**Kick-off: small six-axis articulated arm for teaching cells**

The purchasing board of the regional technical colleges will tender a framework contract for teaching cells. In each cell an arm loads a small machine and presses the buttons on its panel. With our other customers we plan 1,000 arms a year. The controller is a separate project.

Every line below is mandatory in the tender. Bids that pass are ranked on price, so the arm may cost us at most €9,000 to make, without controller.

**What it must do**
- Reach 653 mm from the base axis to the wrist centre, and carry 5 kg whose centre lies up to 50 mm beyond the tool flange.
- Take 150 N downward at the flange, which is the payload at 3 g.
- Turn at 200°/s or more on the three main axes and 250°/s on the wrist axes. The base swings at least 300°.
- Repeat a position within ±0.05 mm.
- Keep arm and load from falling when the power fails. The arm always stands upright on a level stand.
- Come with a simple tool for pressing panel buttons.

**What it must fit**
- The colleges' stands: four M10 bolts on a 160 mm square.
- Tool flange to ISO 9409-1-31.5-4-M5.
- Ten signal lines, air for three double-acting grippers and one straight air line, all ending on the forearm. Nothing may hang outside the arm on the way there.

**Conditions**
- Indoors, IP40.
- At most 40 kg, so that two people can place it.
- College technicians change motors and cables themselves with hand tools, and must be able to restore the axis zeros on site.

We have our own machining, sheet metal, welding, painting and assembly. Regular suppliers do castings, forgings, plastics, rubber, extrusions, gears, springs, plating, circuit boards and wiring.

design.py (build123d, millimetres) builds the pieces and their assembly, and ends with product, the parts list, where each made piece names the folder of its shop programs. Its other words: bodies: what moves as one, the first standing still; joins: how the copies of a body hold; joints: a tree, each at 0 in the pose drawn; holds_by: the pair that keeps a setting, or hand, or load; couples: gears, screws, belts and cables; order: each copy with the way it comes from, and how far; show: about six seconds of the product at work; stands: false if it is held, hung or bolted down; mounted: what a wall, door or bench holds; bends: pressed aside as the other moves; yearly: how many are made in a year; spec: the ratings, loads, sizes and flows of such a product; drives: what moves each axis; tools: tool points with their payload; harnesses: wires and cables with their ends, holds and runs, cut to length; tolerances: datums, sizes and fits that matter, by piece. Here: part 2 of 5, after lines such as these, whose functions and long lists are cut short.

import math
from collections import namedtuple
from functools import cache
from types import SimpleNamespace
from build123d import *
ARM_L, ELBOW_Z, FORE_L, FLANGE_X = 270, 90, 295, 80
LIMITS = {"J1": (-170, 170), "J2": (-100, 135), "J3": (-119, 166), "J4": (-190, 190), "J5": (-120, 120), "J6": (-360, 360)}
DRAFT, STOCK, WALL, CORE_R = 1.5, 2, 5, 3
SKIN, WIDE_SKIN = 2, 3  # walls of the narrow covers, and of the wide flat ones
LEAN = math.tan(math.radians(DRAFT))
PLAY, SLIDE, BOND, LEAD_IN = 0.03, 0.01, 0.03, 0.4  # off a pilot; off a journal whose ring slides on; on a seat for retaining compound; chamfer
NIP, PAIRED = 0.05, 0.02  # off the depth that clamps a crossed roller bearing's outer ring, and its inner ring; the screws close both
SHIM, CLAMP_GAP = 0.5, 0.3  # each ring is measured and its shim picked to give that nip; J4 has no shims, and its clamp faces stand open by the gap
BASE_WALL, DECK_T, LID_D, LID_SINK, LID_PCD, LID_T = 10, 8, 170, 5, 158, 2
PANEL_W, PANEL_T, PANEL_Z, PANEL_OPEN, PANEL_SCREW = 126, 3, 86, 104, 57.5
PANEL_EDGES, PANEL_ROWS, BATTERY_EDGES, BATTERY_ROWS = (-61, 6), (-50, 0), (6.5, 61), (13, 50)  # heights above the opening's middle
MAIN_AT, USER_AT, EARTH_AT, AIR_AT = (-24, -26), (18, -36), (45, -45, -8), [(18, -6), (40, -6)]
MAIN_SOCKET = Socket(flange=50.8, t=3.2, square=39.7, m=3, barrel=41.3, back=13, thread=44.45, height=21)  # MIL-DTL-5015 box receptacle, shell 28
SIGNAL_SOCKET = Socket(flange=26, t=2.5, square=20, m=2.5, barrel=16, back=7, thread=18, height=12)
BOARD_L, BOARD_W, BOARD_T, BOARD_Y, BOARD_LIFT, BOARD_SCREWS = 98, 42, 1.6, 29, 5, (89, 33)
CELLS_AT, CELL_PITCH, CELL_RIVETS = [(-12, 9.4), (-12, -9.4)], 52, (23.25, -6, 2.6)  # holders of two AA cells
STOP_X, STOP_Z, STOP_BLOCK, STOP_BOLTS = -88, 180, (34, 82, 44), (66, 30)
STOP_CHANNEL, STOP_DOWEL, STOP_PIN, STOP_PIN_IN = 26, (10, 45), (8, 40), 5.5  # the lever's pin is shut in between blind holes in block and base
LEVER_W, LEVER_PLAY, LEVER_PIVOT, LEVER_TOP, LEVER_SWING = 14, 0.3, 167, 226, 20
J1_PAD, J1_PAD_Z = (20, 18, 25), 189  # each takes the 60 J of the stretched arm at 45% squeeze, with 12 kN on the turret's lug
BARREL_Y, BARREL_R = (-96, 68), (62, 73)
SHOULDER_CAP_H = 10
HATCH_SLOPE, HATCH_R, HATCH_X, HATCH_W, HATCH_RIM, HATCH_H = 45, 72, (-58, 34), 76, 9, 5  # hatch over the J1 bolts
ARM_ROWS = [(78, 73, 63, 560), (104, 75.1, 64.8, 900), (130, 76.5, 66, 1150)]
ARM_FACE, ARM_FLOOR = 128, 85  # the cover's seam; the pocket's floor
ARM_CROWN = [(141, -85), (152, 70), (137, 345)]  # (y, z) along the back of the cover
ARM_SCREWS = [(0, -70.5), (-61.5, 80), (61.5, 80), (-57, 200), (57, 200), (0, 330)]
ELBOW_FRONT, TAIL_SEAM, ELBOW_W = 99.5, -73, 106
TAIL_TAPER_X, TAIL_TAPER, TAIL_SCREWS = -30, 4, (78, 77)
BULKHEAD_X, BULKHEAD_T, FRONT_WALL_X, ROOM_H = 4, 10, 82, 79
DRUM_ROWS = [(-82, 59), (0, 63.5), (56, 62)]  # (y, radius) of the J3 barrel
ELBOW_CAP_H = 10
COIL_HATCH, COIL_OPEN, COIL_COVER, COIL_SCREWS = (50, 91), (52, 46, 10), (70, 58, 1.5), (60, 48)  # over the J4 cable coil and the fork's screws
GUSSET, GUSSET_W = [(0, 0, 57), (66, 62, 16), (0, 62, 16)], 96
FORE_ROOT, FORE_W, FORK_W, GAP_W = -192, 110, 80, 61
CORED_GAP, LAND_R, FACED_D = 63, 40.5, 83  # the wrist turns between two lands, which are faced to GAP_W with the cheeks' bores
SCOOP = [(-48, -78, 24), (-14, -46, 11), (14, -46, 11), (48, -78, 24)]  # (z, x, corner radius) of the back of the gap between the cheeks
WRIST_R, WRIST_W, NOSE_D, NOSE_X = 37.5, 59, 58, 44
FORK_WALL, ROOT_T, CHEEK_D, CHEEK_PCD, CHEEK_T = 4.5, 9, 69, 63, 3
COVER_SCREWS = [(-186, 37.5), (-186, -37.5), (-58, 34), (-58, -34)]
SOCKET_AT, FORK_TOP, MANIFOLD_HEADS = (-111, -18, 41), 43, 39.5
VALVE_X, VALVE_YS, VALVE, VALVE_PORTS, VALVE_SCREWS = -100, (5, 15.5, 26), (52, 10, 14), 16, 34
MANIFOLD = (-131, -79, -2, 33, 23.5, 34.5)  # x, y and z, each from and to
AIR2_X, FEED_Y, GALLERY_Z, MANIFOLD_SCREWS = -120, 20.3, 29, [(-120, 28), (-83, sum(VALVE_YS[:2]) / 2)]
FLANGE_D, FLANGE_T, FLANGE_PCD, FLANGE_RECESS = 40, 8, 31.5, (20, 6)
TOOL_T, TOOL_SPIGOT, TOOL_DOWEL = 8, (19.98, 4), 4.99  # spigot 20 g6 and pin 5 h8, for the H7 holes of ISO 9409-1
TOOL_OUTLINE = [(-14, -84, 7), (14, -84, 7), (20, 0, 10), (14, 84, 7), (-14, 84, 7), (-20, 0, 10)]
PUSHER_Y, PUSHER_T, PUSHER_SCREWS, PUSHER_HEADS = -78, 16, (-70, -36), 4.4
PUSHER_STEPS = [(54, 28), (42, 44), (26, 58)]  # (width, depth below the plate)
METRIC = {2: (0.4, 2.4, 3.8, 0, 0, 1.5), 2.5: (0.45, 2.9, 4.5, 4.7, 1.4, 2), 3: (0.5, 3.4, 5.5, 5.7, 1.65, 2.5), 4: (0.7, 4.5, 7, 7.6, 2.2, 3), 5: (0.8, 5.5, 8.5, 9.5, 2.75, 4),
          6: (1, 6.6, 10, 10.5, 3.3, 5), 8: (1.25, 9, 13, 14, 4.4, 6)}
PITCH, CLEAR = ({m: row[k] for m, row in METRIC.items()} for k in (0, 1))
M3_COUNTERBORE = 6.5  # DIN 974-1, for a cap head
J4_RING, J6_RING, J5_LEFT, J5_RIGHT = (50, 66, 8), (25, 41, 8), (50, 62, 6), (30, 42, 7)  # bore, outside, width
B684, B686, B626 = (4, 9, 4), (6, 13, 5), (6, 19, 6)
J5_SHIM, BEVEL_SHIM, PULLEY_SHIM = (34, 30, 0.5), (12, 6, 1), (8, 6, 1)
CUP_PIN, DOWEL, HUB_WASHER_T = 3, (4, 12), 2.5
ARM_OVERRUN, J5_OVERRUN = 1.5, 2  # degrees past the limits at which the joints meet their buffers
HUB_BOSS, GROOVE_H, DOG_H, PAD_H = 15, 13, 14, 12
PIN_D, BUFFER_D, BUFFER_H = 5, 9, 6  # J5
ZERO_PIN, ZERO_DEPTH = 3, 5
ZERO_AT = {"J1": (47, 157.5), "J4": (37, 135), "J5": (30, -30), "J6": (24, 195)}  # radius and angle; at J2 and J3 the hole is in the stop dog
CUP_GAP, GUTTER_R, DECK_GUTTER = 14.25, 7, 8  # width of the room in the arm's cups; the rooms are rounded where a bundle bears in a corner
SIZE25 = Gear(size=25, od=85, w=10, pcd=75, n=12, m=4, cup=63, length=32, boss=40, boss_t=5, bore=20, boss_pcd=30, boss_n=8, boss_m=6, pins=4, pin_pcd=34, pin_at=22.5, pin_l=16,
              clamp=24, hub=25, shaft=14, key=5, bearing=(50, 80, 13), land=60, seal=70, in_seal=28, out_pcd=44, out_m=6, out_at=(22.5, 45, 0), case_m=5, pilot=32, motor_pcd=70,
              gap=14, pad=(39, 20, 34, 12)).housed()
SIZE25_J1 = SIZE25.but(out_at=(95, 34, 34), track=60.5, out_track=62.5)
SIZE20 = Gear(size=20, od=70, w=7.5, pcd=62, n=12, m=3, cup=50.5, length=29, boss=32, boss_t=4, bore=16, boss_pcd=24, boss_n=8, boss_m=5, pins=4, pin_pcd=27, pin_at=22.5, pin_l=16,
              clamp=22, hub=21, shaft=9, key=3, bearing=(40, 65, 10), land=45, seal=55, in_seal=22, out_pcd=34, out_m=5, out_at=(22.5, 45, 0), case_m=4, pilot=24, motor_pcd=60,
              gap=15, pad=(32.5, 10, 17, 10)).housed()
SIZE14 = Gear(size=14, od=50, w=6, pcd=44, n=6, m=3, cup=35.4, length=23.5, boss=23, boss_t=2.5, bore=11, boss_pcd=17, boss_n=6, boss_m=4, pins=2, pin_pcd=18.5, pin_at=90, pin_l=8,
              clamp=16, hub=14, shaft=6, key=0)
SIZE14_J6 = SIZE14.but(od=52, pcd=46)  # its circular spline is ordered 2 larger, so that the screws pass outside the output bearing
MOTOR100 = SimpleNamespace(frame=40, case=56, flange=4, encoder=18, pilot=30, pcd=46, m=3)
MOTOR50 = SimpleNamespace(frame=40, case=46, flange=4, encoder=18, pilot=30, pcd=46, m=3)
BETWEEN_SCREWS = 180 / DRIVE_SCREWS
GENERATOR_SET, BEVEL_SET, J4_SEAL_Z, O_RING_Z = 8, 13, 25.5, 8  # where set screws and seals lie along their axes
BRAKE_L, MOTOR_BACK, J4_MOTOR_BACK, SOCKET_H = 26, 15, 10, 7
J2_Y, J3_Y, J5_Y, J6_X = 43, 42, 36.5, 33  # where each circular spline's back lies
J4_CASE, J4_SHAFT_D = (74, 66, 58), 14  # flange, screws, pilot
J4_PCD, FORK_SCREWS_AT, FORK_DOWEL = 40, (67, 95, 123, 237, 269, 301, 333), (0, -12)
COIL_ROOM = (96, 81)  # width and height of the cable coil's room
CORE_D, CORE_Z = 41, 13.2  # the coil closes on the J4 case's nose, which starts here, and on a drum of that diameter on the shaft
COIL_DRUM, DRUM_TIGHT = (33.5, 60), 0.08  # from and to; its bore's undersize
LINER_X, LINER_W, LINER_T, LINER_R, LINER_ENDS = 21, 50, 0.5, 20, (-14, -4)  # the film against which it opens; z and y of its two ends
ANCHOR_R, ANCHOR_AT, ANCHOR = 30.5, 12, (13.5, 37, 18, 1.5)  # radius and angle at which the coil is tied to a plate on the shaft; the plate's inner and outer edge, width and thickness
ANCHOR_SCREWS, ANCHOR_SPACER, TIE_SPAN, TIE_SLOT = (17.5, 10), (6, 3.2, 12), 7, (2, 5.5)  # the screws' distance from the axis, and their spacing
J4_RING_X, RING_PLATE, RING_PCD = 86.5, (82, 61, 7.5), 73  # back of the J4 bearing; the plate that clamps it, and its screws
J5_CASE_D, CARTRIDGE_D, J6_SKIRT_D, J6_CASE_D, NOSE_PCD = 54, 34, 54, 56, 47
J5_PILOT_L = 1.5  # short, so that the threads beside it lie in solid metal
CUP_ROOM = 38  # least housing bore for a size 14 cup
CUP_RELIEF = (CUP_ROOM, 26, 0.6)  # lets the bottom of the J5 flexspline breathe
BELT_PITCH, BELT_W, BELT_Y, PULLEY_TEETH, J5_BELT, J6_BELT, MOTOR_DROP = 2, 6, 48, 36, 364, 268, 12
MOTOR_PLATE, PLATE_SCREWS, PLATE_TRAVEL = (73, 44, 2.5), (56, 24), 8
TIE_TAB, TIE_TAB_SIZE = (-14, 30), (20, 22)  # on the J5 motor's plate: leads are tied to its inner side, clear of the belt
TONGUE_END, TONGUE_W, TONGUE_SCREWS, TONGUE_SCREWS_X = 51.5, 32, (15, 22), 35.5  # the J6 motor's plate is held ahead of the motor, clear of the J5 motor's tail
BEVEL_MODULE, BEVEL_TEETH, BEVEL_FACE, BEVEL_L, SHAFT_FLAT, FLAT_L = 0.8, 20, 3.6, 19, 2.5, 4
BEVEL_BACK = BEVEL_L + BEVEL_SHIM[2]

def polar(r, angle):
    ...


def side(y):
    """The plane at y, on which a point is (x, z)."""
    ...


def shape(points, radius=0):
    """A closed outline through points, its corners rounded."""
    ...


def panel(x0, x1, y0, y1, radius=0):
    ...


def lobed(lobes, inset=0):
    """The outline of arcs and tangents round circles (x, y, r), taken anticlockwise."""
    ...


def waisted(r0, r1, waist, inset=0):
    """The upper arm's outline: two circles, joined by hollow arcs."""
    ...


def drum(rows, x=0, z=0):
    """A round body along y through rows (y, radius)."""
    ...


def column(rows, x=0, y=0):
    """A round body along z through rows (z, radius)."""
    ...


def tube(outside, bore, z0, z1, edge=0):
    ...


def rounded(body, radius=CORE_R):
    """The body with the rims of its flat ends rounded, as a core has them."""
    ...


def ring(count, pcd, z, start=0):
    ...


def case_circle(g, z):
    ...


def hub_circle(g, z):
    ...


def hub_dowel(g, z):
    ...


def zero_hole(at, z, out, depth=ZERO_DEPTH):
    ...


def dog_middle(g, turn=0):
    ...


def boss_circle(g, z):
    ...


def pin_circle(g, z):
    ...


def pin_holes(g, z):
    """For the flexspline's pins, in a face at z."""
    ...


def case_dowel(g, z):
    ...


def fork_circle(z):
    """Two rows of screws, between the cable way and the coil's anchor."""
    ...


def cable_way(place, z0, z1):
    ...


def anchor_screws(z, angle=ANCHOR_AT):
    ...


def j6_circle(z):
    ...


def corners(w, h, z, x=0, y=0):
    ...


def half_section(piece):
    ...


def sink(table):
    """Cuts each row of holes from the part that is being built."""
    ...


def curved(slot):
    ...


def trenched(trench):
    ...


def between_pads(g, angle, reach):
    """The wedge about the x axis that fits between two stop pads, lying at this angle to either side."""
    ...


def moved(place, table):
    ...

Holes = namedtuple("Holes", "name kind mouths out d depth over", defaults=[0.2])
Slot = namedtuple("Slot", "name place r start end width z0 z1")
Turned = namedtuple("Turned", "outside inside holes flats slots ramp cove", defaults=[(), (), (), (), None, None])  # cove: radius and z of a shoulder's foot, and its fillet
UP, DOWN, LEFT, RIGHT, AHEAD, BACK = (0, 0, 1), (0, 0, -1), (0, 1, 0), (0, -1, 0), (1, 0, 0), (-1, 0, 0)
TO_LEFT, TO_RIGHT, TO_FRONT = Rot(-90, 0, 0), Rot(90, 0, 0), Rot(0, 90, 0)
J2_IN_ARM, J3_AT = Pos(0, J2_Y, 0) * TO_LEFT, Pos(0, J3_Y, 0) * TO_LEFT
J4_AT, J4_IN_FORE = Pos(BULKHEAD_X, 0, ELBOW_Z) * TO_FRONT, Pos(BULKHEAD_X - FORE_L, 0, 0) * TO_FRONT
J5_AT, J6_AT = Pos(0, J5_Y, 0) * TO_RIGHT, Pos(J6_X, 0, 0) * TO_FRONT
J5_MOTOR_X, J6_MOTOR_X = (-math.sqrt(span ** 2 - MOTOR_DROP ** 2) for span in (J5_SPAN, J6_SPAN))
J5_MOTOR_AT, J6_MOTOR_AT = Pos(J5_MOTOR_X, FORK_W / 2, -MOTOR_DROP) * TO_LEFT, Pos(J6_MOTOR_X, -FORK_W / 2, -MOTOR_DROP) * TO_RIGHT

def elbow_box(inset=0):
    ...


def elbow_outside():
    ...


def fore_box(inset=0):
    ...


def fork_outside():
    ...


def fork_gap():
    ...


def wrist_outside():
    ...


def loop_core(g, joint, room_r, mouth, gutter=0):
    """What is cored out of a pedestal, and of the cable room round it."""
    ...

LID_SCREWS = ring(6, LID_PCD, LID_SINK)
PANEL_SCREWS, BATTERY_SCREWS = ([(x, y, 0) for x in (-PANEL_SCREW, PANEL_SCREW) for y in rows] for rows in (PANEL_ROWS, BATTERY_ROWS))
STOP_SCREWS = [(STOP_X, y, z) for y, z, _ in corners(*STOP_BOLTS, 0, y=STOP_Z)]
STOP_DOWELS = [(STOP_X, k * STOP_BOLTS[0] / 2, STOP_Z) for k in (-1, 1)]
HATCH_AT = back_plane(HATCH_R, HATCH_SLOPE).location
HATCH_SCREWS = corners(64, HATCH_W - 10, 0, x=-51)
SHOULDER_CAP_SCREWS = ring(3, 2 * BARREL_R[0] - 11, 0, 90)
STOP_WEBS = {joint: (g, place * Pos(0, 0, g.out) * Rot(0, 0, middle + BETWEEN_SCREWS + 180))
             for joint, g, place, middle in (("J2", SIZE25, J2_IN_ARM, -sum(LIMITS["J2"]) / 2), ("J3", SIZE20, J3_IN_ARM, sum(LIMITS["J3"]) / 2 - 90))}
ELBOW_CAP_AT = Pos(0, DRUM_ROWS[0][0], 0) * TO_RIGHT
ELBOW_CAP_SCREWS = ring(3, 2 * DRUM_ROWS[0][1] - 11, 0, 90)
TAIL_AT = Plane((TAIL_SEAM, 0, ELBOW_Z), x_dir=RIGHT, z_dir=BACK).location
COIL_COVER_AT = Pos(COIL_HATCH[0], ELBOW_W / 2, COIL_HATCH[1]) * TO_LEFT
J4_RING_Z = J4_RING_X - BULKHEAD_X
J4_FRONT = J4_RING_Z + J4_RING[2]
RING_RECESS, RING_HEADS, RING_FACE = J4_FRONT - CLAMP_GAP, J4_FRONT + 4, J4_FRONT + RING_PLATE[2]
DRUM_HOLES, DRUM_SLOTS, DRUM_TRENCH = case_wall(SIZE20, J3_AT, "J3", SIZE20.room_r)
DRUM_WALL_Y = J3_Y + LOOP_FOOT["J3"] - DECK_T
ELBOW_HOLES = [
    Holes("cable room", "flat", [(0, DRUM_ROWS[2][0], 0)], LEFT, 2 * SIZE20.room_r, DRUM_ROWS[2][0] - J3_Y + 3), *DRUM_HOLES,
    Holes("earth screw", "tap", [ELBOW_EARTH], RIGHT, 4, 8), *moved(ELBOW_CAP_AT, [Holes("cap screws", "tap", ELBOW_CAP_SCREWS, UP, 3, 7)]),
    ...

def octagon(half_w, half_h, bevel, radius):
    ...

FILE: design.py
@cache
def elbow_room():
    (y0, r0), (_, r1), _ = DRUM_ROWS
    wall_y, half = DRUM_WALL_Y, ELBOW_W / 2 - WALL
    with BuildPart() as tail:
        loft([Plane.YZ.offset(x) * Pos(0, ELBOW_Z) * octagon(w, ROOM_H / 2, 8, 4) for x, w in ((TAIL_SEAM - 8, half - 3.5), (TAIL_TAPER_X, half), (BULKHEAD_X - STOCK, half))], ruled=True)
    with BuildPart() as front:
        extrude(Plane.YZ.offset(BULKHEAD_X + BULKHEAD_T) * Pos(0, ELBOW_Z) * octagon(COIL_ROOM[0] / 2, COIL_ROOM[1] / 2, 9, 9), amount=FRONT_WALL_X - BULKHEAD_X - BULKHEAD_T)
    with BuildPart() as room:
        add(rounded(drum([(y0 - 3 * STOCK, r0 - WALL), (wall_y, r1 - WALL)]), 2))
        extrude(side(GUSSET_W / 2 - WALL) * lobed(GUSSET, WALL + 0.5), amount=GUSSET_W - 6 - 2 * WALL)
        add(drum([(y, SIZE20.room_r + 4) for y in (wall_y, 70)]), mode=Mode.SUBTRACT)
        add([rounded(tail.part), rounded(front.part, GUTTER_R)])
        extrude(Plane.XY.offset(40) * panel(-35, 0, 3 - half, wall_y - 3, 3), amount=16)
        extrude(Plane.YZ.offset(BULKHEAD_X - STOCK) * panel(-50, 50, ELBOW_Z - 38.5, 140), amount=BULKHEAD_T + STOCK, mode=Mode.SUBTRACT)
        add([ELBOW_CAP_AT * column([(-14, 5), (5, 5)], x, y) for x, y, _ in ELBOW_CAP_SCREWS], mode=Mode.SUBTRACT)
        add([TAIL_AT * column([(-14, 6.5), (8, 6.5)], x, y) for x, y, _ in corners(*TAIL_SCREWS, 0)], mode=Mode.SUBTRACT)
        add(J3_AT * loop_core(SIZE20, "J3", SIZE20.room_r, DRUM_ROWS[2][0] + 4 - J3_Y))
        add(J4_AT * column([(z, J4_CASE[2] / 2 - STOCK) for z in (-10, ELBOW_FRONT + 2)]))
    return room.part


def coil_opening():
    length, height, radius = COIL_OPEN
    return panel(-length / 2, length / 2, -height / 2, height / 2, radius)


def make_elbow_housing():
    with BuildPart() as elbow:
        add(elbow_outside())
        add(elbow_room(), mode=Mode.SUBTRACT)
        extrude(panel(TAIL_SEAM, ELBOW_FRONT, DRUM_ROWS[0][0], DRUM_ROWS[2][0]), amount=200, both=True, mode=Mode.INTERSECT)
        add(trenched(DRUM_TRENCH), mode=Mode.SUBTRACT)
        extrude(COIL_COVER_AT * coil_opening(), amount=-WALL - 1, mode=Mode.SUBTRACT)
        sink(ELBOW_HOLES)
        add([curved(slot) for slot in DRUM_SLOTS], mode=Mode.SUBTRACT)
    return elbow.part


FORK_SHOULDER_X = J4_RING_X + J4_RING[2] - FORE_L
FORK_PILOT_X = FORK_SHOULDER_X - 3
FORK_SPIGOT = [(J4_RING[0] - PLAY, FORK_PILOT_X, FORK_SHOULDER_X), (J4_RING[0] + 5, FORK_SHOULDER_X, FORE_ROOT)]
CHEEK_SCREWS = ring(6, CHEEK_PCD, FORK_W / 2)
PORTS = [(VALVE_X + k * VALVE_PORTS / 2, y) for y in VALVE_YS for k in (-1, 1)] + [(AIR2_X, VALVE_YS[0])]
J5_STOP_R, J5_STOP_AT = 28, 150
FORK_JOINT, FORK_EARTH = FORK_PILOT_X + FORE_L - BULKHEAD_X, (-175, -FORK_W / 2, -14)
PLATE_SLOTS = {"J5": corners(*PLATE_SCREWS, 0), "J6": corners(*TONGUE_SCREWS, 0, x=TONGUE_SCREWS_X)}
FORK_HOLES = [
    *moved(J4_IN_FORE, [Holes("J4 shaft screws", "tap", fork_circle(FORK_JOINT), DOWN, 4, 12.2), Holes("J4 shaft dowel", "ream", [(*FORK_DOWEL, FORK_JOINT)], DOWN, DOWEL[0], 6.2),
                        zero_hole(ZERO_AT["J4"], FORE_ROOT + FORE_L - BULKHEAD_X, DOWN, ROOT_T + 1)]),
    Holes("earth screw", "tap", [FORK_EARTH], RIGHT, 4, 8),
    *[holes for turn, bore in ((TO_LEFT, J5_CASE_D), (TO_RIGHT, CARTRIDGE_D)) for holes in moved(turn, [
        Holes("cheek bore", "seat", [(0, 0, FORK_W / 2)], UP, bore, 11), Holes("cheek screws", "tap", CHEEK_SCREWS, UP, 3, 6.5),
        Holes("cover screws", "tap", [(x, z, FORK_W / 2) for x, z in COVER_SCREWS], UP, 3, 6.5)])],
    *[holes for joint, at in (("J5", J5_MOTOR_AT), ("J6", J6_MOTOR_AT)) for holes in moved(at, [Holes("motor plate screws", "tap", PLATE_SLOTS[joint], UP, 3, 6.5)])],
    *moved(TO_RIGHT, [Holes("J5 stop pin", "ream", [(*polar(J5_STOP_R, J5_STOP_AT), FORK_W / 2)], UP, PIN_D, 12.5), zero_hole(ZERO_AT["J5"], FORK_W / 2, UP, 12.5)]),
    Holes("socket", "drill", [SOCKET_AT], UP, SIGNAL_SOCKET.barrel + 0.5, 8),
    Holes("socket screws", "tap", corners(SIGNAL_SOCKET.square, SIGNAL_SOCKET.square, SOCKET_AT[2], *SOCKET_AT[:2]), UP, SIGNAL_SOCKET.m, 8),
    Holes("air ports", "drill", [(x, y, FORK_TOP) for x, y in PORTS[:6]], UP, 8.5, 10), Holes("large air port", "drill", [(*PORTS[6], FORK_TOP)], UP, 10.5, 10),
    Holes("manifold screw seats", "flat", [(x, y, FORK_TOP) for x, y in MANIFOLD_SCREWS], UP, 6.2, FORK_TOP - MANIFOLD_HEADS),
    Holes("manifold screws", "drill", [(x, y, MANIFOLD_HEADS) for x, y in MANIFOLD_SCREWS], UP, CLEAR[3], 6)]
FORK_LANDS = Holes("lands between the cheeks", "flat", [(0, GAP_W / 2, 0)], LEFT, FACED_D, GAP_W, 0)
FORK_SLOTS = [cable_way(J4_IN_FORE, FORK_JOINT, FORK_JOINT + 22)]
SOCKET_FLAT = (SOCKET_AT[0] - 15, SOCKET_AT[0] + 15, SOCKET_AT[1] - 15, SOCKET_AT[1] + 15, 5.5)


@cache
def fork_room():
    rear, top = FORE_ROOT + ROOT_T, MANIFOLD[5]
    upper = [(SCOOP[1][1] - FORK_WALL, 12), (-74, 36.5), (rear, 39.5)]
    with BuildPart() as box:
        extrude(side(0) * shape(upper + [(x, -z) for x, z in upper[::-1]], 6), amount=FORK_W / 2 - WALL, both=True)
    with BuildPart() as room:
        add(rounded(box.part, 2))
        extrude(side(0) * shape([(-134, top), (-66, top), (-66, 45), (-145, 45)]), amount=FORK_W / 2, both=True, mode=Mode.SUBTRACT)
        # the left wall opens for the J5 motor and over the J6 motor's plugs, the right wall for both motors
        for sign, foremost, plugs in ((1, J5_MOTOR_X, [panel(J6_MOTOR_X - 14, J6_MOTOR_X + 14, -27, 20, 4)]), (-1, J6_MOTOR_X, [])):
            for window in (panel(rear + 5, -71, 7, top, 4), panel(J5_MOTOR_X - 23, foremost + 24.5, -33.5, 20, 4), *plugs):
                extrude(side(sign * 30) * window, amount=FORK_W / 2 + STOCK - 29, dir=(0, sign, 0))
    return room.part


def make_fork():
    with BuildPart() as spigot:
        revolve(half_section(Turned([*FORK_SPIGOT, (200, FORE_ROOT, 60)])), Axis.Z)
    with BuildPart() as fork:
        add(fork_outside())
        add([fork_gap(), fork_room()], mode=Mode.SUBTRACT)
        Box(500, FORK_W, 100, mode=Mode.INTERSECT)
        add(TO_FRONT * spigot.part, mode=Mode.INTERSECT)
        extrude(Plane.XY.offset(SOCKET_AT[2]) * panel(*SOCKET_FLAT), amount=5, mode=Mode.SUBTRACT)
        sink([FORK_LANDS, *FORK_HOLES])
        add([curved(slot) for slot in FORK_SLOTS], mode=Mode.SUBTRACT)
    return fork.part


def j5_cup_screws(z):
    """The place over the bevel gear stays blank. Five screws, each 2 d deep, hold 29 N m by friction, beside the two pins."""
    return boss_circle(SIZE14, z)[1:]


WRIST_SLOTS = [Slot("stop groove", TO_RIGHT, J5_STOP_R, *(J5_STOP_AT + a + k * J5_OVERRUN for a, k in zip(LIMITS["J5"], (-1, 1))), BUFFER_D + 1, WRIST_W / 2, WRIST_W / 2 - BUFFER_H)]
WRIST_HOLES = [
    Holes("left bearing seat", "seat", [(0, WRIST_W / 2, 0)], LEFT, J5_LEFT[1] + BOND, J5_LEFT[2]),
    Holes("left ring relief", "flat", [(0, WRIST_W / 2 - J5_LEFT[2], 0)], LEFT, 58, 0.6),
    *moved(J5_AT, [Holes("cup room", "flat", [(0, 0, 13.6)], DOWN, CUP_RELIEF[0], SIZE14.length - 13.6), Holes("clamp ring pilot", "ream", [(0, 0, SIZE14.length)], DOWN, SIZE14.bore, J5_PILOT_L + 0.5),
                   pin_holes(SIZE14, SIZE14.length), Holes("flexspline screws", "tap", j5_cup_screws(SIZE14.length), DOWN, SIZE14.boss_m, 11.5)]),
    Holes("right bearing seat", "seat", [(0, -WRIST_W / 2, 0)], RIGHT, J5_RIGHT[1] + BOND, J5_RIGHT[2]),
    Holes("right ring relief", "flat", [(0, J5_RIGHT[2] - WRIST_W / 2, 0)], RIGHT, 38, 0.6), *moved(TO_RIGHT, [zero_hole(ZERO_AT["J5"], WRIST_W / 2, UP)]),
    Holes("J6 case seat", "seat", [(NOSE_X, 0, 0)], AHEAD, J6_SKIRT_D, 8),
    *moved(J6_AT, [Holes("circular spline seat", "far seat", [(0, 0, 3)], UP, SIZE14_J6.od, 4), Holes("input bearing seat", "seat", [(0, 0, -1)], UP, B626[1], 2 * B626[2]),
                   Holes("bevel way", "cone", [(0, 0, -13)], UP, 17.5, 13.6), Holes("J6 case screws", "tap", j6_circle(-1), UP, 3, 9.4)])]


@cache
def wrist_rooms():
    """The bevel gears' room, and what is cored out of the J5 drive's side and of the nose."""
    return [rounded(drum([(-36, 18), (3, 16.5)])), rounded(drum([(15, 15.5), (25, 16.5), (25.5, 28), (36, 29)])),
            TO_FRONT * rounded(column([(24, 6), (34, 7.5), (34.5, 22), (50, 24)]))]


def make_wrist_body():
    with BuildPart() as wrist:
        add(wrist_outside())
        add(wrist_rooms()[0], mode=Mode.SUBTRACT)
        extrude(panel(-50, NOSE_X, -WRIST_W / 2, WRIST_W / 2), amount=50, both=True, mode=Mode.INTERSECT)
        sink(WRIST_HOLES)
        add([curved(slot) for slot in WRIST_SLOTS], mode=Mode.SUBTRACT)
        add(J5_AT * tube(*CUP_RELIEF[:2], SIZE14.length, SIZE14.length + CUP_RELIEF[2]), mode=Mode.SUBTRACT)
    return wrist.part


# ======== Moulded covers. Each is drawn on its rim, z outward, and each form is its outside and the room in it.

WELL_D, WELL_HOLE, WELL_FLOOR, BOSS_D = 6.4, 3.6, 2.5, 10


def with_wells(outside, room, screws):
    """Sinks a well for each screw head into the outside, and leaves a boss for it in the room."""
    with BuildPart() as skin:
        add(outside)
        add([column([(z - 1, WELL_HOLE / 2), (z + WELL_FLOOR, WELL_HOLE / 2), (z + WELL_FLOOR, WELL_D / 2), (50, WELL_D / 2 + 1)], x, y) for x, y, z in screws], mode=Mode.SUBTRACT)
    with BuildPart() as hollow:
        add(room)
        add([column([(z, BOSS_D / 2), (50, BOSS_D / 2 + 1)], x, y) for x, y, z in screws], mode=Mode.SUBTRACT)
    return skin.part, hollow.part


def shell(form):
    with BuildPart() as cover:
        add(form[0])
        add(form[1], mode=Mode.SUBTRACT)
    return cover.part


def cap_form(r, height, screws):
    def dish(inset):
        with BuildPart() as body:
            add(column([(-inset / 2, r - inset + inset / 40), (height - inset, r - inset - (height - inset) / 20)]))
            fillet(body.edges().filter_by(GeomType.CIRCLE).sort_by(Axis.Z)[-1], 4.5 - inset)
        return body.part
    return with_wells(dish(0), dish(WIDE_SKIN), screws)


def shoulder_cap_form():
    return cap_form(BARREL_R[0], SHOULDER_CAP_H, SHOULDER_CAP_SCREWS)


def elbow_cap_form():
    return cap_form(DRUM_ROWS[0][1], ELBOW_CAP_H, ELBOW_CAP_SCREWS)


def hatch_cover_form():
    u0, u1 = ((x - HATCH_AT.position.X) / math.cos(math.radians(HATCH_SLOPE)) for x in HATCH_X)

    def tray(inset):
        with BuildPart() as body:
            extrude(Plane.XY.offset(-inset / 2) * panel(u0 + inset, u1 - inset, inset - HATCH_W / 2, HATCH_W / 2 - inset, 22 - inset), amount=HATCH_H - inset / 2, taper=3)
            fillet(body.faces().sort_by(Axis.Z)[-1].edges(), 3 - inset)
        return body.part
    return with_wells(tray(0), tray(SKIN), HATCH_SCREWS)


ARM_COVER_AT = Pos(0, ARM_FACE, 0) * TO_LEFT
ARM_COVER_SCREWS = [(x, -z, 0) for x, z in ARM_SCREWS]


def arm_cover_form():
    def tray(inset):
        crown = [(y - inset, z) for y, z in ARM_CROWN]
        with BuildPart() as body:
            loft([side(ARM_FACE + h) * waisted(*ARM_ROWS[-1][1:], inset + 0.1 + h / 8) for h in (-inset / 2, 30)])
            with BuildSketch(Plane.YZ):
                with BuildLine():
                    ThreePointArc(*crown)
                    Polyline(crown[2], (100, crown[2][1]), (100, crown[0][1]), crown[0])
                make_face()
            extrude(amount=100, both=True, mode=Mode.INTERSECT)
            fillet(body.faces().sort_by(Axis.Y)[-1].edges(), 9 - inset)
        return ARM_COVER_AT.inverse() * body.part
    return with_wells(tray(0), tray(WIDE_SKIN), ARM_COVER_SCREWS)


def tail_cover_form():
    def cup(inset):
        with BuildPart() as body:
            add(TAIL_AT.inverse() * elbow_box(inset))
            split(bisect_by=Plane.XY.offset(-inset / 2))
            for k, (x, y, _) in enumerate(corners(*TAIL_SCREWS, 0)):  # the wells open toward the bevels
                half, floor = (BOSS_D / 2, 0) if inset else (WELL_D / 2, WELL_FLOOR)
                loft([Pos(x, y, z) * Rot(0, 0, 45 + 90 * k) * panel(-r, 16, -r, r, r - 0.5) for z, r in ((floor, half + 0.1), (50, half + 1.1))], mode=Mode.SUBTRACT)
        return body.part
    return with_wells(cup(0), cup(SKIN), corners(*TAIL_SCREWS, 0))


FORE_COVER_AT = [turn * Pos(0, 0, FORK_W / 2) for turn in (TO_LEFT, TO_RIGHT)]
FORE_COVER_SCREWS = [*[(x, z, 0) for x, z in COVER_SCREWS], (CHEEK_PCD / 2, 0, CHEEK_T)]


def forearm_cover_form():
    def tray(inset):
        rear, low = FORE_ROOT + inset, -inset / 2
        with BuildPart() as body:
            add(FORE_COVER_AT[0].inverse() * fore_box(inset))
            extrude(side(0) * shape([(rear, low), (60, low), (60, 30), (rear + 30 * LEAN, 30)]), amount=60, both=True, mode=Mode.INTERSECT)
            if inset:  # the inside corner at the rear wall
                fillet(body.faces().sort_by(Axis.X)[0].edges().sort_by(Axis.Z)[1:], SKIN / 2)
        return body.part
    return with_wells(tray(0), tray(SKIN), FORE_COVER_SCREWS)


def make_shoulder_cap():
    return shell(shoulder_cap_form())


def make_elbow_cap():
    return shell(elbow_cap_form())


def make_hatch_cover():
    return shell(hatch_cover_form())


def make_arm_cover():
    return shell(arm_cover_form())


def make_tail_cover():
    return shell(tail_cover_form())


def make_forearm_cover():
    return shell(forearm_cover_form())


# ======== Turned pieces: outside and inside steps (diameter, from, to), holes, and the middles of flats

def gear_case(g):
    return Turned([(g.case_d - 3 * PLAY, -3, g.rim - NIP)], [(g.od, -3, g.w), (g.cup + 3, g.w, g.seat), (g.bearing[1], g.seat, g.rim - NIP)],
                  [Holes("spline screws", "tap", ring(g.n, g.pcd, g.w), DOWN, g.m, 11), Holes("case screws", "drill", case_circle(g, -3), DOWN, CLEAR[g.case_m], g.rim + 3.5),
                   Holes("link dowel", "ream", case_dowel(g, -3), DOWN, DOWEL[0], 6), Holes("retainer dowel", "ream", case_dowel(g, g.rim - NIP), UP, DOWEL[0], 8)])


def retainer(g, dog=False):
    """The cable loop slides up a ramp onto its rim. dog: it has the ring from which a stop dog is milled."""
    outside, inside = ([(d, g.face, g.face + DOG_H)] * dog for d in g.dog_ring)
    zero = zero_hole(dog_middle(g), g.face + DOG_H, UP) if dog else zero_hole(ZERO_AT["J1"], g.face, UP)
    return Turned([(g.bearing[1] - 4 * PLAY, g.front + SHIM, g.rim), (g.rim_d, g.rim, g.face), *outside], [(g.seal - 3, g.front + SHIM, g.rim), (g.seal, g.rim, g.face), *inside],
                  [Holes("screw heads", "flat", case_circle(g, g.face), UP, METRIC[g.case_m][2] + 0.5, g.face - g.head),
                   Holes("case screws", "drill", case_circle(g, g.head), UP, CLEAR[g.case_m], g.head - g.rim + 0.5), Holes("dowel", "ream", case_dowel(g, g.rim), DOWN, DOWEL[0], 4.3), zero],
                  ramp=(g.rim, (g.rim_d - g.case_d) / 2 + LEAD_IN, 2.5))


def dog_plan(joint):
    g, (low, high) = STOP_WEBS[joint][0], LIMITS[joint]
    return Rot(0, 0, BETWEEN_SCREWS) * between_pads(g, 180 - (high - low) / 2 - ARM_OVERRUN - g.pad[2], g.case_d / 2)

def output_hub(g):
    back, tip = g.back + PAIRED, g.out + 4
    return Turned([(g.bearing[0], back, g.front), (g.land, g.front, g.out), (g.pilot - PLAY, g.out, tip)], [(g.bore, back, g.seat + 5), (0, g.seat + 5, tip)],
                  [Holes("flexspline screws", "tap", boss_circle(g, back), DOWN, g.boss_m, 11), pin_holes(g, back),
                   Holes("link screws", "tap", hub_circle(g, g.out), UP, g.out_m, 9), Holes("dowel", "ream", hub_dowel(g, g.out), UP, DOWEL[0], 6),
                   Holes("grease port", "tap", [(0, 0, tip)], UP, 5, 8.5), Holes("grease way", "drill", [(0, 0, tip)], UP, 3, tip - g.seat - 4.5)])


def bearing_disc(g, bore, seat):
    through = seat - g.length + 0.5
    return Turned([(g.boss, g.length, g.length + 1), (bore + 6, g.length + 1, seat)], [(g.bore, g.length, seat)],
                  [Holes("flexspline screws", "drill", boss_circle(g, seat), UP, CLEAR[g.boss_m], through), Holes("flexspline pins", "ream", pin_circle(g, seat), UP, CUP_PIN, through)])


def clamp_ring(g, inside, screws=None):
    under = g.length - g.boss_t
    return Turned([(g.boss, g.clamp, under), (g.bore - PLAY, under, inside[-1][2])], inside,
                  [Holes("flexspline screws", "drill", screws(under) if screws else boss_circle(g, under), UP, CLEAR[g.boss_m], under - g.clamp + 0.5)])


def spline_screws(g, z, long):
    """Every third screw of a large circular spline is long, and holds the motor flange too."""
    return [p for k, p in enumerate(ring(g.n, g.pcd, z)) if (k % 3 == 0) == long]


def motor_flange(g):
    return Turned([(g.od - PLAY, -MOTOR_BACK, 0)], [(50, -MOTOR_BACK, -12), (g.in_seal, -12, -7), (g.in_seal - 4, -7, -6), (g.cup + 2, -6, 0)],
                  [Holes("motor screws", "tap", ring(4, g.motor_pcd, -MOTOR_BACK, 45), DOWN, 4, 7), Holes("flange screws", "drill", spline_screws(g, 0, True), UP, CLEAR[g.m], MOTOR_BACK + 0.5),
                   Holes("room for screw heads", "flat", spline_screws(g, 0, False), UP, METRIC[g.m][2] + 0.7, g.m + 0.5)])


def end_cap(g):
    return Turned([(g.shaft + 8, g.w, g.w + 3)], [(CLEAR[g.m], g.w, g.w + 3)])


J4_END, J4_NECK_Z, ANCHOR_Z = FORK_JOINT - CLAMP_GAP, COIL_DRUM[1] + 2, J4_RING_Z - 4 - ANCHOR_SPACER[2] - ANCHOR[3]
J4_SEAL, J6_SEAL = (25, 35, 7), (30, 37, 4)
J5_FACE, J5_SHOULDER = J5_Y - FORK_W / 2, J5_Y - WRIST_W / 2
J6_SEAT, J6_FRONT, J6_FACE = 26, 26 + J6_RING[2], FLANGE_X - J6_X
J6_STEP, NOSE_HEADS, NOSE_FRONT = 17, J6_FRONT + 1.5, J6_FACE - FLANGE_T - 0.5
J6_SHIMS = (J6_RING[1] - 0.1, J6_SEAL[1], SHIM), (J6_SEAL[0], J6_RING[0] + 0.1, SHIM)
J5_BEARING_Z = -5.5  # its inner ring is shut in between the input shaft's collar and the pulley's shim
CARTRIDGE_Z = (WRIST_W / 2 - J5_RIGHT[2], FORK_W / 2 + CHEEK_T)
PULLEY_END = BELT_Y + BELT_W / 2 + 1
TURNED = {
    **{f"{name} {g.size}": steps(g) for g in (SIZE25, SIZE20) for name, steps in (("gear case", gear_case), ("output hub", output_hub), ("motor flange", motor_flange), ("end cap", end_cap))},
    "j1 output hub": output_hub(SIZE25_J1), "j1 retainer": retainer(SIZE25), "j2 retainer": retainer(SIZE25, True), "j3 retainer": retainer(SIZE20, True),
    **{f"bearing disc {g.size}": bearing_disc(g, g.bearing[0], g.back) for g in (SIZE25, SIZE20)},
    **{f"clamp ring {g.size}": clamp_ring(g, [(g.bore - 8, g.clamp, g.seat + 3)]) for g in (SIZE25, SIZE20)},
    "bearing disc 14": bearing_disc(SIZE14, J6_RING[0] - 1, J6_SEAT),
    "clamp ring 14": clamp_ring(SIZE14, [(7.5, SIZE14.clamp, 27.5)]),
    "j5 clamp ring": clamp_ring(SIZE14, [(B684[1] + BOND, SIZE14.clamp, SIZE14.clamp + B684[2]), (7.5, SIZE14.clamp + B684[2], SIZE14.length + J5_PILOT_L)], j5_cup_screws),
    "j4 gear case": Turned([(J4_CASE[0], -5, 0), (J4_CASE[2] - PLAY, 0, CORE_Z), (CORE_D, CORE_Z, J4_SEAL_Z + J4_SEAL[2])],
                           [(SIZE14.od, -5, SIZE14.w), (CUP_ROOM, SIZE14.w, 24.3), (31, 24.3, J4_SEAL_Z), (J4_SEAL[1], J4_SEAL_Z, J4_SEAL_Z + J4_SEAL[2])],
                           [Holes("spline screws", "tap", ring(SIZE14.n, SIZE14.pcd, SIZE14.w), DOWN, 3, 4.8), Holes("case screws", "drill", ring(4, J4_CASE[1], -5, 45), DOWN, CLEAR[4], 5.5)],
                           cove=(CORE_D / 2, CORE_Z, GUTTER_R)),
    "coil drum": Turned([(CORE_D, *COIL_DRUM)], [(J4_SEAL[0] - DRUM_TIGHT, *COIL_DRUM)], ramp=(COIL_DRUM[1], 1.5, 2.5)),
    "j4 motor flange": Turned([(J4_CASE[0], -J4_MOTOR_BACK, -5), (SIZE14.od - PLAY, -5, -3.4)], [(MOTOR100.pilot, -J4_MOTOR_BACK, -7), (12, -7, -3.4)],
                              [Holes("motor screws", "tap", ring(4, MOTOR100.pcd, -J4_MOTOR_BACK, 45), DOWN, 3, 8), Holes("case screws", "drill", ring(4, J4_CASE[1], -J4_MOTOR_BACK, 45), DOWN, CLEAR[4], 5.5)]),
    "j4 shaft": Turned([(J4_SEAL[0], SIZE14.length, COIL_DRUM[1]), (J4_SEAL[0] + 3, COIL_DRUM[1], J4_NECK_Z), (J4_SHAFT_D, J4_NECK_Z, J4_RING_Z - 4),
                        (J4_RING[0] + 5, J4_RING_Z - 4, J4_RING_Z), (J4_RING[0], J4_RING_Z, J4_END)],
                       [(SIZE14.bore, SIZE14.length, 28.5), (0, 28.5, J4_END)],
                       [Holes("flexspline screws", "tap", boss_circle(SIZE14, SIZE14.length), DOWN, SIZE14.boss_m, 7.6), pin_holes(SIZE14, SIZE14.length),
                        Holes("fork screws", "drill", fork_circle(J4_END), UP, CLEAR[4], 9.2), Holes("fork dowel", "ream", [(*FORK_DOWEL, J4_END)], UP, DOWEL[0], 6),
                        Holes("anchor screws", "tap", anchor_screws(J4_END), UP, 3, 10)], slots=[cable_way(Pos(), J4_END, J4_END - 9)]),
    "j4 ring plate": Turned([(RING_PLATE[0], J4_FRONT, RING_FACE)], [(RING_PLATE[1], J4_FRONT, RING_FACE)],
                            [Holes("screw heads", "flat", ring(12, RING_PCD, RING_FACE), UP, M3_COUNTERBORE, RING_FACE - RING_HEADS), Holes("screws", "drill", ring(12, RING_PCD, RING_HEADS), UP, CLEAR[3], 5),
                             zero_hole(ZERO_AT["J4"], RING_FACE, UP)]),
    "j5 gear case": Turned([(CHEEK_D, J5_FACE - CHEEK_T, J5_FACE), (J5_CASE_D - PLAY, J5_FACE, J5_SHOULDER), (J5_LEFT[0] - SLIDE, J5_SHOULDER, J5_SHOULDER + J5_LEFT[2])],
                           [(SIZE14.od, J5_FACE - CHEEK_T, SIZE14.w), (CUP_ROOM, SIZE14.w, J5_SHOULDER + J5_LEFT[2])],
                           [Holes("spline screws", "tap", ring(SIZE14.n, SIZE14.pcd, SIZE14.w, 30), DOWN, 3, 8), Holes("cheek screws", "drill", ring(6, CHEEK_PCD, J5_FACE - CHEEK_T), DOWN, CLEAR[3], 3.5)]),
    "j5 input block": Turned([(36, J5_BEARING_Z - 1, -3.5), (SIZE14.od - PLAY, -3.5, 0)], [(11, J5_BEARING_Z - 1, J5_BEARING_Z), (B686[1] + BOND, J5_BEARING_Z, 0)],
                             [Holes("spline screws", "drill", ring(SIZE14.n, SIZE14.pcd, -3.5, 30), DOWN, CLEAR[3], 4)]),
    "j5 input shaft": Turned([(6, J5_Y - PULLEY_END, J5_BEARING_Z + B686[2]), (8, J5_BEARING_Z + B686[2], 0.5), (6, 0.5, SIZE14.clamp - 0.5), (B684[0] - SLIDE, SIZE14.clamp - 0.5, SIZE14.clamp + B684[2])],
                             flats=[J5_Y - BELT_Y, GENERATOR_SET]),
    "bevel cartridge": Turned([(J5_RIGHT[0] - SLIDE, CARTRIDGE_Z[0], WRIST_W / 2 + J5_SHIM[2]), (CARTRIDGE_D - PLAY, WRIST_W / 2 + J5_SHIM[2], FORK_W / 2), (CHEEK_D, FORK_W / 2, CARTRIDGE_Z[1])],
                              [(B686[1] + BOND, CARTRIDGE_Z[0], CARTRIDGE_Z[0] + B686[2]), (11, CARTRIDGE_Z[0] + B686[2], CARTRIDGE_Z[1] - B686[2]), (B686[1] + BOND, CARTRIDGE_Z[1] - B686[2], CARTRIDGE_Z[1])],
                              [Holes("cheek screws", "drill", ring(6, CHEEK_PCD, CARTRIDGE_Z[1]), UP, CLEAR[3], 3.5),
                               Holes("way for the zero pin", "drill", [(*polar(*ZERO_AT["J5"]), CARTRIDGE_Z[1])], UP, CLEAR[ZERO_PIN], 3.5)]),
    "j6 cross shaft": Turned([(6, 7, BEVEL_BACK), (8, BEVEL_BACK, CARTRIDGE_Z[0]), (6, CARTRIDGE_Z[0], PULLEY_END)], flats=[BEVEL_SET, BELT_Y]),
    "j6 input shaft": Turned([(6, 7 - J6_X, -1), (8, -1, 0.5), (6, 0.5, 11)], flats=[BEVEL_SET - J6_X, GENERATOR_SET]),
    "j6 gear case": Turned([(J6_SKIRT_D - PLAY, 3.3, O_RING_Z - 1), (J6_SKIRT_D - 2.4, O_RING_Z - 1, O_RING_Z + 1), (J6_SKIRT_D - PLAY, O_RING_Z + 1, 11.2),
                            (J6_CASE_D, 11.2, SIZE14.length), (J6_RING[1] - PLAY, SIZE14.length, J6_SEAT)],
                           [(SIZE14_J6.od, 3.3, SIZE14.w), (CUP_ROOM, SIZE14.w, J6_STEP), (CUP_ROOM - 1, J6_STEP, J6_SEAT)],
                           [Holes("case screws", "drill", j6_circle(SIZE14.length), UP, CLEAR[3], SIZE14.length - SIZE14.w + 0.5),
                            Holes("nose screws", "tap", ring(6, NOSE_PCD, SIZE14.length, 30), UP, 3, 6)], ramp=(3.3, 0.2, 0.6)),
    "nose cap": Turned([(J6_CASE_D, SIZE14.length + NIP, NOSE_FRONT)], [(J6_RING[1], SIZE14.length + NIP, J6_FRONT + SHIM), (J6_SEAL[1], J6_FRONT + SHIM, NOSE_FRONT)],
                       [Holes("screw heads", "flat", ring(6, NOSE_PCD, NOSE_FRONT, 30) + j6_circle(NOSE_FRONT), UP, M3_COUNTERBORE, NOSE_FRONT - NOSE_HEADS),
                        Holes("nose and case screws", "drill", ring(6, NOSE_PCD, NOSE_HEADS, 30) + j6_circle(NOSE_HEADS), UP, CLEAR[3], 12.5), zero_hole(ZERO_AT["J6"], NOSE_FRONT, UP)]),
    "seal sleeve": Turned([(J6_SEAL[0], J6_FRONT + SHIM, J6_FACE - FLANGE_T)], [(J6_RING[0] + PLAY, J6_FRONT + SHIM, J6_FACE - FLANGE_T)]),
    "tool flange": Turned([(J6_RING[0], J6_SEAT + PAIRED, J6_FACE - FLANGE_T), (FLANGE_D - 0.02, J6_FACE - FLANGE_T, J6_FACE)],
                          [(SIZE14.bore, J6_SEAT + PAIRED, J6_SEAT + 3), (0, J6_SEAT + 3, J6_FACE - FLANGE_RECESS[1]), (FLANGE_RECESS[0], J6_FACE - FLANGE_RECESS[1], J6_FACE)],
                          [Holes("flexspline screws", "tap", boss_circle(SIZE14, J6_SEAT + PAIRED), DOWN, SIZE14.boss_m, 7.2), pin_holes(SIZE14, J6_SEAT + PAIRED),
                           Holes("tool screws", "tap", ring(4, FLANGE_PCD, J6_FACE, 45), UP, 5, FLANGE_T + 1.6),
                           Holes("tool dowel", "ream", [(-FLANGE_PCD / 2, 0, J6_FACE)], UP, 5, 5.5)])}


def turned(name):
    piece = TURNED[name]
    with BuildPart() as body:
        revolve(half_section(piece), Axis.Z)
        sink(piece.holes)
        for slot in piece.slots:
            add(curved(slot), mode=Mode.SUBTRACT)
        for z in piece.flats:
            extrude(Plane.XY.offset(z) * panel(SHAFT_FLAT, 5, -5, 5), amount=FLAT_L / 2, both=True, mode=Mode.SUBTRACT)
    return body.part


def with_dog(joint):
    g = STOP_WEBS[joint][0]
    with BuildPart() as body:
        add(turned(f"{joint.lower()} retainer"))
        with BuildSketch(Plane.XY.offset(g.face)):
            Circle(g.case_d / 2)
            add(dog_plan(joint), mode=Mode.SUBTRACT)
        extrude(amount=DOG_H, mode=Mode.SUBTRACT)
    return body.part


def make_gear_case_25():
    return turned("gear case 25")


def make_gear_case_20():
    return turned("gear case 20")


def make_j1_retainer():
    return turned("j1 retainer")


def make_j2_retainer():
    return with_dog("J2")


def make_j3_retainer():
    return with_dog("J3")


def make_j1_output_hub():
    return turned("j1 output hub")


def make_output_hub_25():
    return turned("output hub 25")


def make_output_hub_20():
    return turned("output hub 20")


def make_motor_flange_25():
    return turned("motor flange 25")


def make_motor_flange_20():
    return turned("motor flange 20")


def make_end_cap_25():
    return turned("end cap 25")


def make_end_cap_20():
    return turned("end cap 20")


def make_bearing_disc_25():
    return turned("bearing disc 25")


def make_bearing_disc_20():
    return turned("bearing disc 20")


def make_bearing_disc_14():
    return turned("bearing disc 14")


def make_clamp_ring_25():
    return turned("clamp ring 25")


def make_clamp_ring_20():
    return turned("clamp ring 20")


def make_clamp_ring_14():
    return turned("clamp ring 14")


def make_j5_clamp_ring():
    return turned("j5 clamp ring")


def make_j4_gear_case():
    return turned("j4 gear case")


def make_j4_motor_flange():
    return turned("j4 motor flange")


def make_j4_shaft():
    return turned("j4 shaft")


def make_coil_drum():
    return turned("coil drum")


def make_j4_ring_plate():
    return turned("j4 ring plate")


def make_j5_gear_case():
    return turned("j5 gear case")


def make_j5_input_block():
    return turned("j5 input block")


def make_j5_input_shaft():
    return turned("j5 input shaft")


def make_bevel_cartridge():
    return turned("bevel cartridge")


def make_j6_cross_shaft():
    return turned("j6 cross shaft")


def make_j6_input_shaft():
    return turned("j6 input shaft")


def make_j6_gear_case():
    return turned("j6 gear case")


def make_nose_cap():
    return turned("nose cap")


def make_seal_sleeve():
    return turned("seal sleeve")


def make_tool_flange():
    return turned("tool flange")


# ======== Plates and blocks

def square_socket(sizes, x, y):
    return [Holes("socket", "flat", [(x, y, PANEL_T)], UP, sizes.barrel + 0.5, PANEL_T + 1), Holes("socket screws", "tap", corners(sizes.square, sizes.square, PANEL_T, x, y), UP, sizes.m, PANEL_T + 1.5)]


def plate_screws(points):
    return Holes("plate screws", "flat", [(x, y, PANEL_T) for x, y, _ in points], UP, CLEAR[4], PANEL_T + 1)


BOARD_POSTS = corners(*BOARD_SCREWS, PANEL_T, y=BOARD_Y)
PANEL_HOLES = [*square_socket(MAIN_SOCKET, *MAIN_AT), *square_socket(SIGNAL_SOCKET, *USER_AT), Holes("air inlets", "flat", [(x, y, PANEL_T) for x, y in AIR_AT], UP, 14.3, PANEL_T + 1),
               plate_screws(PANEL_SCREWS)]
BATTERY_HOLES = [Holes("board standoffs", "drill", BOARD_POSTS, UP, 4.2, PANEL_T + 1), plate_screws(BATTERY_SCREWS)]


def make_bottom_plate():
    with BuildPart() as plate:
        with BuildSketch():
            Circle(LID_D / 2)
            with PolarLocations(LID_PCD / 2, len(LID_SCREWS)):
                Circle(CLEAR[4] / 2, mode=Mode.SUBTRACT)
        extrude(amount=LID_T)
    return plate.part


def make_connector_panel():
    with BuildPart() as plate:
        extrude(panel(-PANEL_W / 2, PANEL_W / 2, *PANEL_EDGES, 4), amount=PANEL_T)
        sink(PANEL_HOLES)
    return plate.part


def make_battery_plate():
    """It comes off with the battery board still plugged in."""
    with BuildPart() as plate:
        extrude(panel(-PANEL_W / 2, PANEL_W / 2, *BATTERY_EDGES, 4), amount=PANEL_T)
        sink(BATTERY_HOLES)
    return plate.part


def make_coil_cover():
    with BuildPart() as cover:
        with BuildSketch():
            RectangleRounded(*COIL_COVER[:2], 5)
            with GridLocations(*COIL_SCREWS, 2, 2):
                Circle(CLEAR[3] / 2, mode=Mode.SUBTRACT)
        extrude(amount=COIL_COVER[2])
    return cover.part


def make_coil_anchor():
    """A 4.8 mm tie passes through both its slots and round the bundle."""
    inner, outer, width, thickness = ANCHOR
    with BuildPart() as plate:
        with BuildSketch():
            add(panel(inner, outer, -width / 2, width / 2, 4))
            with Locations(*anchor_screws(0, 0)):
                Circle(CLEAR[3] / 2, mode=Mode.SUBTRACT)
            with Locations((ANCHOR_R, 0)), GridLocations(TIE_SPAN, 0, 2, 1):
                RectangleRounded(*TIE_SLOT, 0.7, mode=Mode.SUBTRACT)
        extrude(amount=thickness)
    return plate.part


def make_coil_liner():
    """It lies round the J4 axis against the cast walls, and is open where the bundle comes up."""
    width, height = COIL_ROOM
    with BuildPart() as liner:
        with BuildSketch(Plane.YZ):
            RectangleRounded(width, height, LINER_R + LINER_T)
            RectangleRounded(width - 2 * LINER_T, height - 2 * LINER_T, LINER_R, mode=Mode.SUBTRACT)
            add(panel(-width, LINER_ENDS[1], -height, LINER_ENDS[0]), mode=Mode.SUBTRACT)
        extrude(amount=LINER_W)
    return liner.part


def hub_washer(g):
    """Spreads the preload of the hub screws over the casting."""
    with BuildPart() as washer:
        with BuildSketch():
            Circle((g.out_pcd + g.out_m) / 2 + 2.3)
            Circle(g.pilot / 2 - 1, mode=Mode.SUBTRACT)
            with Locations(*hub_circle(g, 0)):
                Circle(g.out_m / 2 + 0.2, mode=Mode.SUBTRACT)
        extrude(amount=HUB_WASHER_T)
    return washer.part


def make_j1_hub_washer():
    return hub_washer(SIZE25_J1)


def make_hub_washer_25():
    return hub_washer(SIZE25)


def make_hub_washer_20():
    return hub_washer(SIZE20)


def motor_plate_holes(joint):
    """For the motor's pilot and screws, and the slots in which its belt is tensioned."""
    with BuildSketch() as holes:
        Circle(MOTOR50.pilot / 2 + 0.15)
        with PolarLocations(MOTOR50.pcd / 2, 4, 45):
            Circle(CLEAR[3] / 2)
        with Locations(*PLATE_SLOTS[joint]):
            SlotCenterToCenter(PLATE_TRAVEL, CLEAR[3])
    return holes.sketch


def make_wrist_motor_plate():
    with BuildPart() as plate:
        with BuildSketch():
            RectangleRounded(*MOTOR_PLATE[:2], 10)
            with Locations(TIE_TAB):
                RectangleRounded(*TIE_TAB_SIZE, 2.5)
                with GridLocations(0, 9, 1, 2):
                    Circle(CLEAR[3] / 2, mode=Mode.SUBTRACT)
            add(motor_plate_holes("J5"), mode=Mode.SUBTRACT)
        extrude(amount=MOTOR_PLATE[2])
    return plate.part


def make_j6_motor_plate():
    half = MOTOR_PLATE[1] / 2
    upper = [(-half, half), (half, half), (half, TONGUE_W / 2), (TONGUE_END, TONGUE_W / 2)]
    with BuildPart() as plate:
        with BuildSketch():
            add(shape(upper + [(x, -y) for x, y in upper[::-1]], 2.5))
            add(motor_plate_holes("J6"), mode=Mode.SUBTRACT)
        extrude(amount=MOTOR_PLATE[2])
    return plate.part


def make_bearing_keeper():
    with BuildPart() as keeper:
        with BuildSketch():
            Circle(SIZE14_J6.od / 2 - 0.2)
            Circle(B626[1] / 2 - 1.5, mode=Mode.SUBTRACT)
            with Locations(*j6_circle(0)):
                Circle(CLEAR[3] / 2, mode=Mode.SUBTRACT)
        extrude(amount=1)
    return keeper.part


STOP_BACK, CHANNEL_W = STOP_X - STOP_BLOCK[0], LEVER_W + 2 * J1_PAD[1] - 1  # each pad is squeezed by 0.5, and holds the lever upright
STOP_HOLES = [Holes("screws", "drill", STOP_SCREWS, AHEAD, CLEAR[6], STOP_BLOCK[0] + 0.5), Holes("dowels", "ream", STOP_DOWELS, AHEAD, STOP_DOWEL[0], STOP_BLOCK[0] + 0.5),
              Holes("stop pin", "ream", [(STOP_X - STOP_CHANNEL, 0, LEVER_PIVOT)], AHEAD, STOP_PIN[0], STOP_PIN_IN)]
LEVER_T = STOP_CHANNEL - 2 * LEVER_PLAY
LEVER_HOLES = [Holes("pivot", "drill", [(0, 0, LEVER_T)], UP, STOP_PIN[0] + 0.1, LEVER_T + 0.5)]


def make_stop_block():
    with BuildPart() as block:
        with Locations((STOP_X, 0, STOP_Z)):
            Box(*STOP_BLOCK, align=(Align.MAX, Align.CENTER, Align.CENTER))
            Box(2 * STOP_CHANNEL, CHANNEL_W, STOP_BLOCK[2], mode=Mode.SUBTRACT)
        sink(STOP_HOLES)
    return block.part


def lever_outline():
    return panel(-LEVER_W / 2, LEVER_W / 2, -8, LEVER_TOP - LEVER_PIVOT, 5)


def make_stop_lever():
    """It rocks on the stop pin. The turret's lug strikes its top from either side, and it squeezes one of the two pads."""
    with BuildPart() as lever:
        extrude(lever_outline(), amount=LEVER_T)
        sink(LEVER_HOLES)
    return lever.part


def crush_block(g):
    with BuildPart() as block:
        Box(g.pad[3], g.pad[1], PAD_H)
    return block.part


def make_j2_stop_buffer():
    return crush_block(SIZE25)


def make_j3_stop_buffer():
    return crush_block(SIZE20)


VALVE_SCREW_AT = [(VALVE_X + k * VALVE_SCREWS / 2, y + k * 2.5, MANIFOLD[4]) for y in VALVE_YS for k in (-1, 1)]
INLET_AT = [(MANIFOLD[0], y, GALLERY_Z) for y in (FEED_Y, VALVE_YS[0])]
MANIFOLD_HOLES = [
    Holes("outlets", "tap", [(x, y, MANIFOLD[5]) for x, y in PORTS], UP, 5, 4.5), Holes("mounting", "tap", [(x, y, MANIFOLD[5]) for x, y in MANIFOLD_SCREWS], UP, 3, 6),
    Holes("valve ports", "drill", [(VALVE_X + k * VALVE_PORTS / 2, y, MANIFOLD[4]) for y in VALVE_YS for k in (-1, 0, 1)], DOWN, 2, 5.5),
    Holes("valve screws", "tap", VALVE_SCREW_AT, DOWN, 2, 4.6), Holes("inlets", "tap", INLET_AT, BACK, 5, 4.5),
    Holes("valve feed", "drill", INLET_AT[:1], BACK, 2.8, VALVE_X - MANIFOLD[0]), Holes("through line", "drill", INLET_AT[1:], BACK, 2.8, AIR2_X - MANIFOLD[0]),
    Holes("pressure gallery", "drill", [(VALVE_X, MANIFOLD[2], GALLERY_Z)], RIGHT, 2.5, VALVE_YS[-1] - MANIFOLD[2] + 0.5),
    Holes("gallery plug", "tap", [(VALVE_X, MANIFOLD[2], GALLERY_Z)], RIGHT, 3, 4)]


def make_manifold():
    with BuildPart() as block:
        extrude(Plane.XY.offset(MANIFOLD[4]) * panel(*MANIFOLD[:4]), amount=MANIFOLD[5] - MANIFOLD[4])
        sink(MANIFOLD_HOLES)
    return block.part


TOOL_SCREWS = ring(4, FLANGE_PCD, TOOL_T, 45)
TOOL_HOLES = [Holes("flange screws", "drill", TOOL_SCREWS, UP, CLEAR[5], TOOL_T + 0.5), Holes("dowel", "ream", [(-FLANGE_PCD / 2, 0, 0)], DOWN, round(TOOL_DOWEL - 0.02, 2), 5),
              Holes("pusher screws", "drill", [(0, y, TOOL_T) for y in PUSHER_SCREWS], UP, CLEAR[4], TOOL_T + 0.5), Holes("screw heads", "flat", [(0, y, 0) for y in PUSHER_SCREWS], DOWN, 8, PUSHER_HEADS),
              zero_hole(ZERO_AT["J6"], 0, DOWN, TOOL_T + 0.5)]  # on the flange's pilot and pin, the plate is the gauge for J6
PUSHER_HOLES = [Holes("screws", "tap", [(0, y, TOOL_T) for y in PUSHER_SCREWS], DOWN, 4, 10)]


def make_tool_plate():
    with BuildPart() as plate:
        extrude(lobed(TOOL_OUTLINE), amount=TOOL_T)
        with BuildSketch():
            Circle(TOOL_SPIGOT[0] / 2)
        extrude(amount=-TOOL_SPIGOT[1])
        chamfer(plate.edges().sort_by(Axis.Z)[0], LEAD_IN)
        sink(TOOL_HOLES)
    return plate.part


def pusher_outline():
    depths = [0, *[depth for _, depth in PUSHER_STEPS]]
    stairs = [(PUSHER_Y + width, TOOL_T + depth) for k, (width, _) in enumerate(PUSHER_STEPS) for depth in depths[k:k + 2]]
    return shape([(PUSHER_Y, TOOL_T), *stairs, (PUSHER_Y, TOOL_T + depths[-1])], 3.5)


def make_pusher():
    with BuildPart() as pusher:
        extrude(Plane.YZ * pusher_outline(), amount=PUSHER_T / 2, both=True)
        sink(PUSHER_HOLES)
    return pusher.part


def make_battery_board():
    with BuildPart() as board:
        with BuildSketch():
            Rectangle(BOARD_L, BOARD_W)
            with GridLocations(*BOARD_SCREWS, 2, 2):
                Circle(1.6, mode=Mode.SUBTRACT)
            with Locations(*[(x + k * CELL_RIVETS[0], y + k * CELL_RIVETS[1]) for x, y in CELLS_AT for k in (-1, 1)]):
                Circle(CELL_RIVETS[2] / 2, mode=Mode.SUBTRACT)
        extrude(amount=BOARD_T)
    return board.part


# ======== Bought parts

def hexagon(flats, z0, z1):
    with BuildPart() as body:
        with BuildSketch(Plane.XY.offset(z0)):
            RegularPolygon(flats / 2, 6, major_radius=False)
        extrude(amount=z1 - z0)
    return body.part


@cache
def make_cap_screw(m, length):
    with BuildPart() as screw:
        add(column([(-length, m / 2), (0, m / 2), (0, METRIC[m][2] / 2), (m, METRIC[m][2] / 2)]))
        add(hexagon(METRIC[m][5], m / 2, m), mode=Mode.SUBTRACT)
    return screw.part


@cache
def make_button_screw(m, length):
    r, h = METRIC[m][3] / 2, METRIC[m][4]
    with BuildPart() as screw:
        add(column([(-length, m / 2), (0, m / 2), (0, r), (0.2 * h, r), (0.7 * h, 0.75 * r), (h, 0.45 * r)]))
        add(hexagon(METRIC[m][5] - 0.5, 0.3 * h, h), mode=Mode.SUBTRACT)
    return screw.part


@cache
def make_set_screw(m, length):
    with BuildPart() as screw:
        add(column([(-length, 0.35 * m), (0.15 * m - length, m / 2), (0, m / 2)]))
        add(hexagon(m / 2, -0.4 * m, 0), mode=Mode.SUBTRACT)
    return screw.part
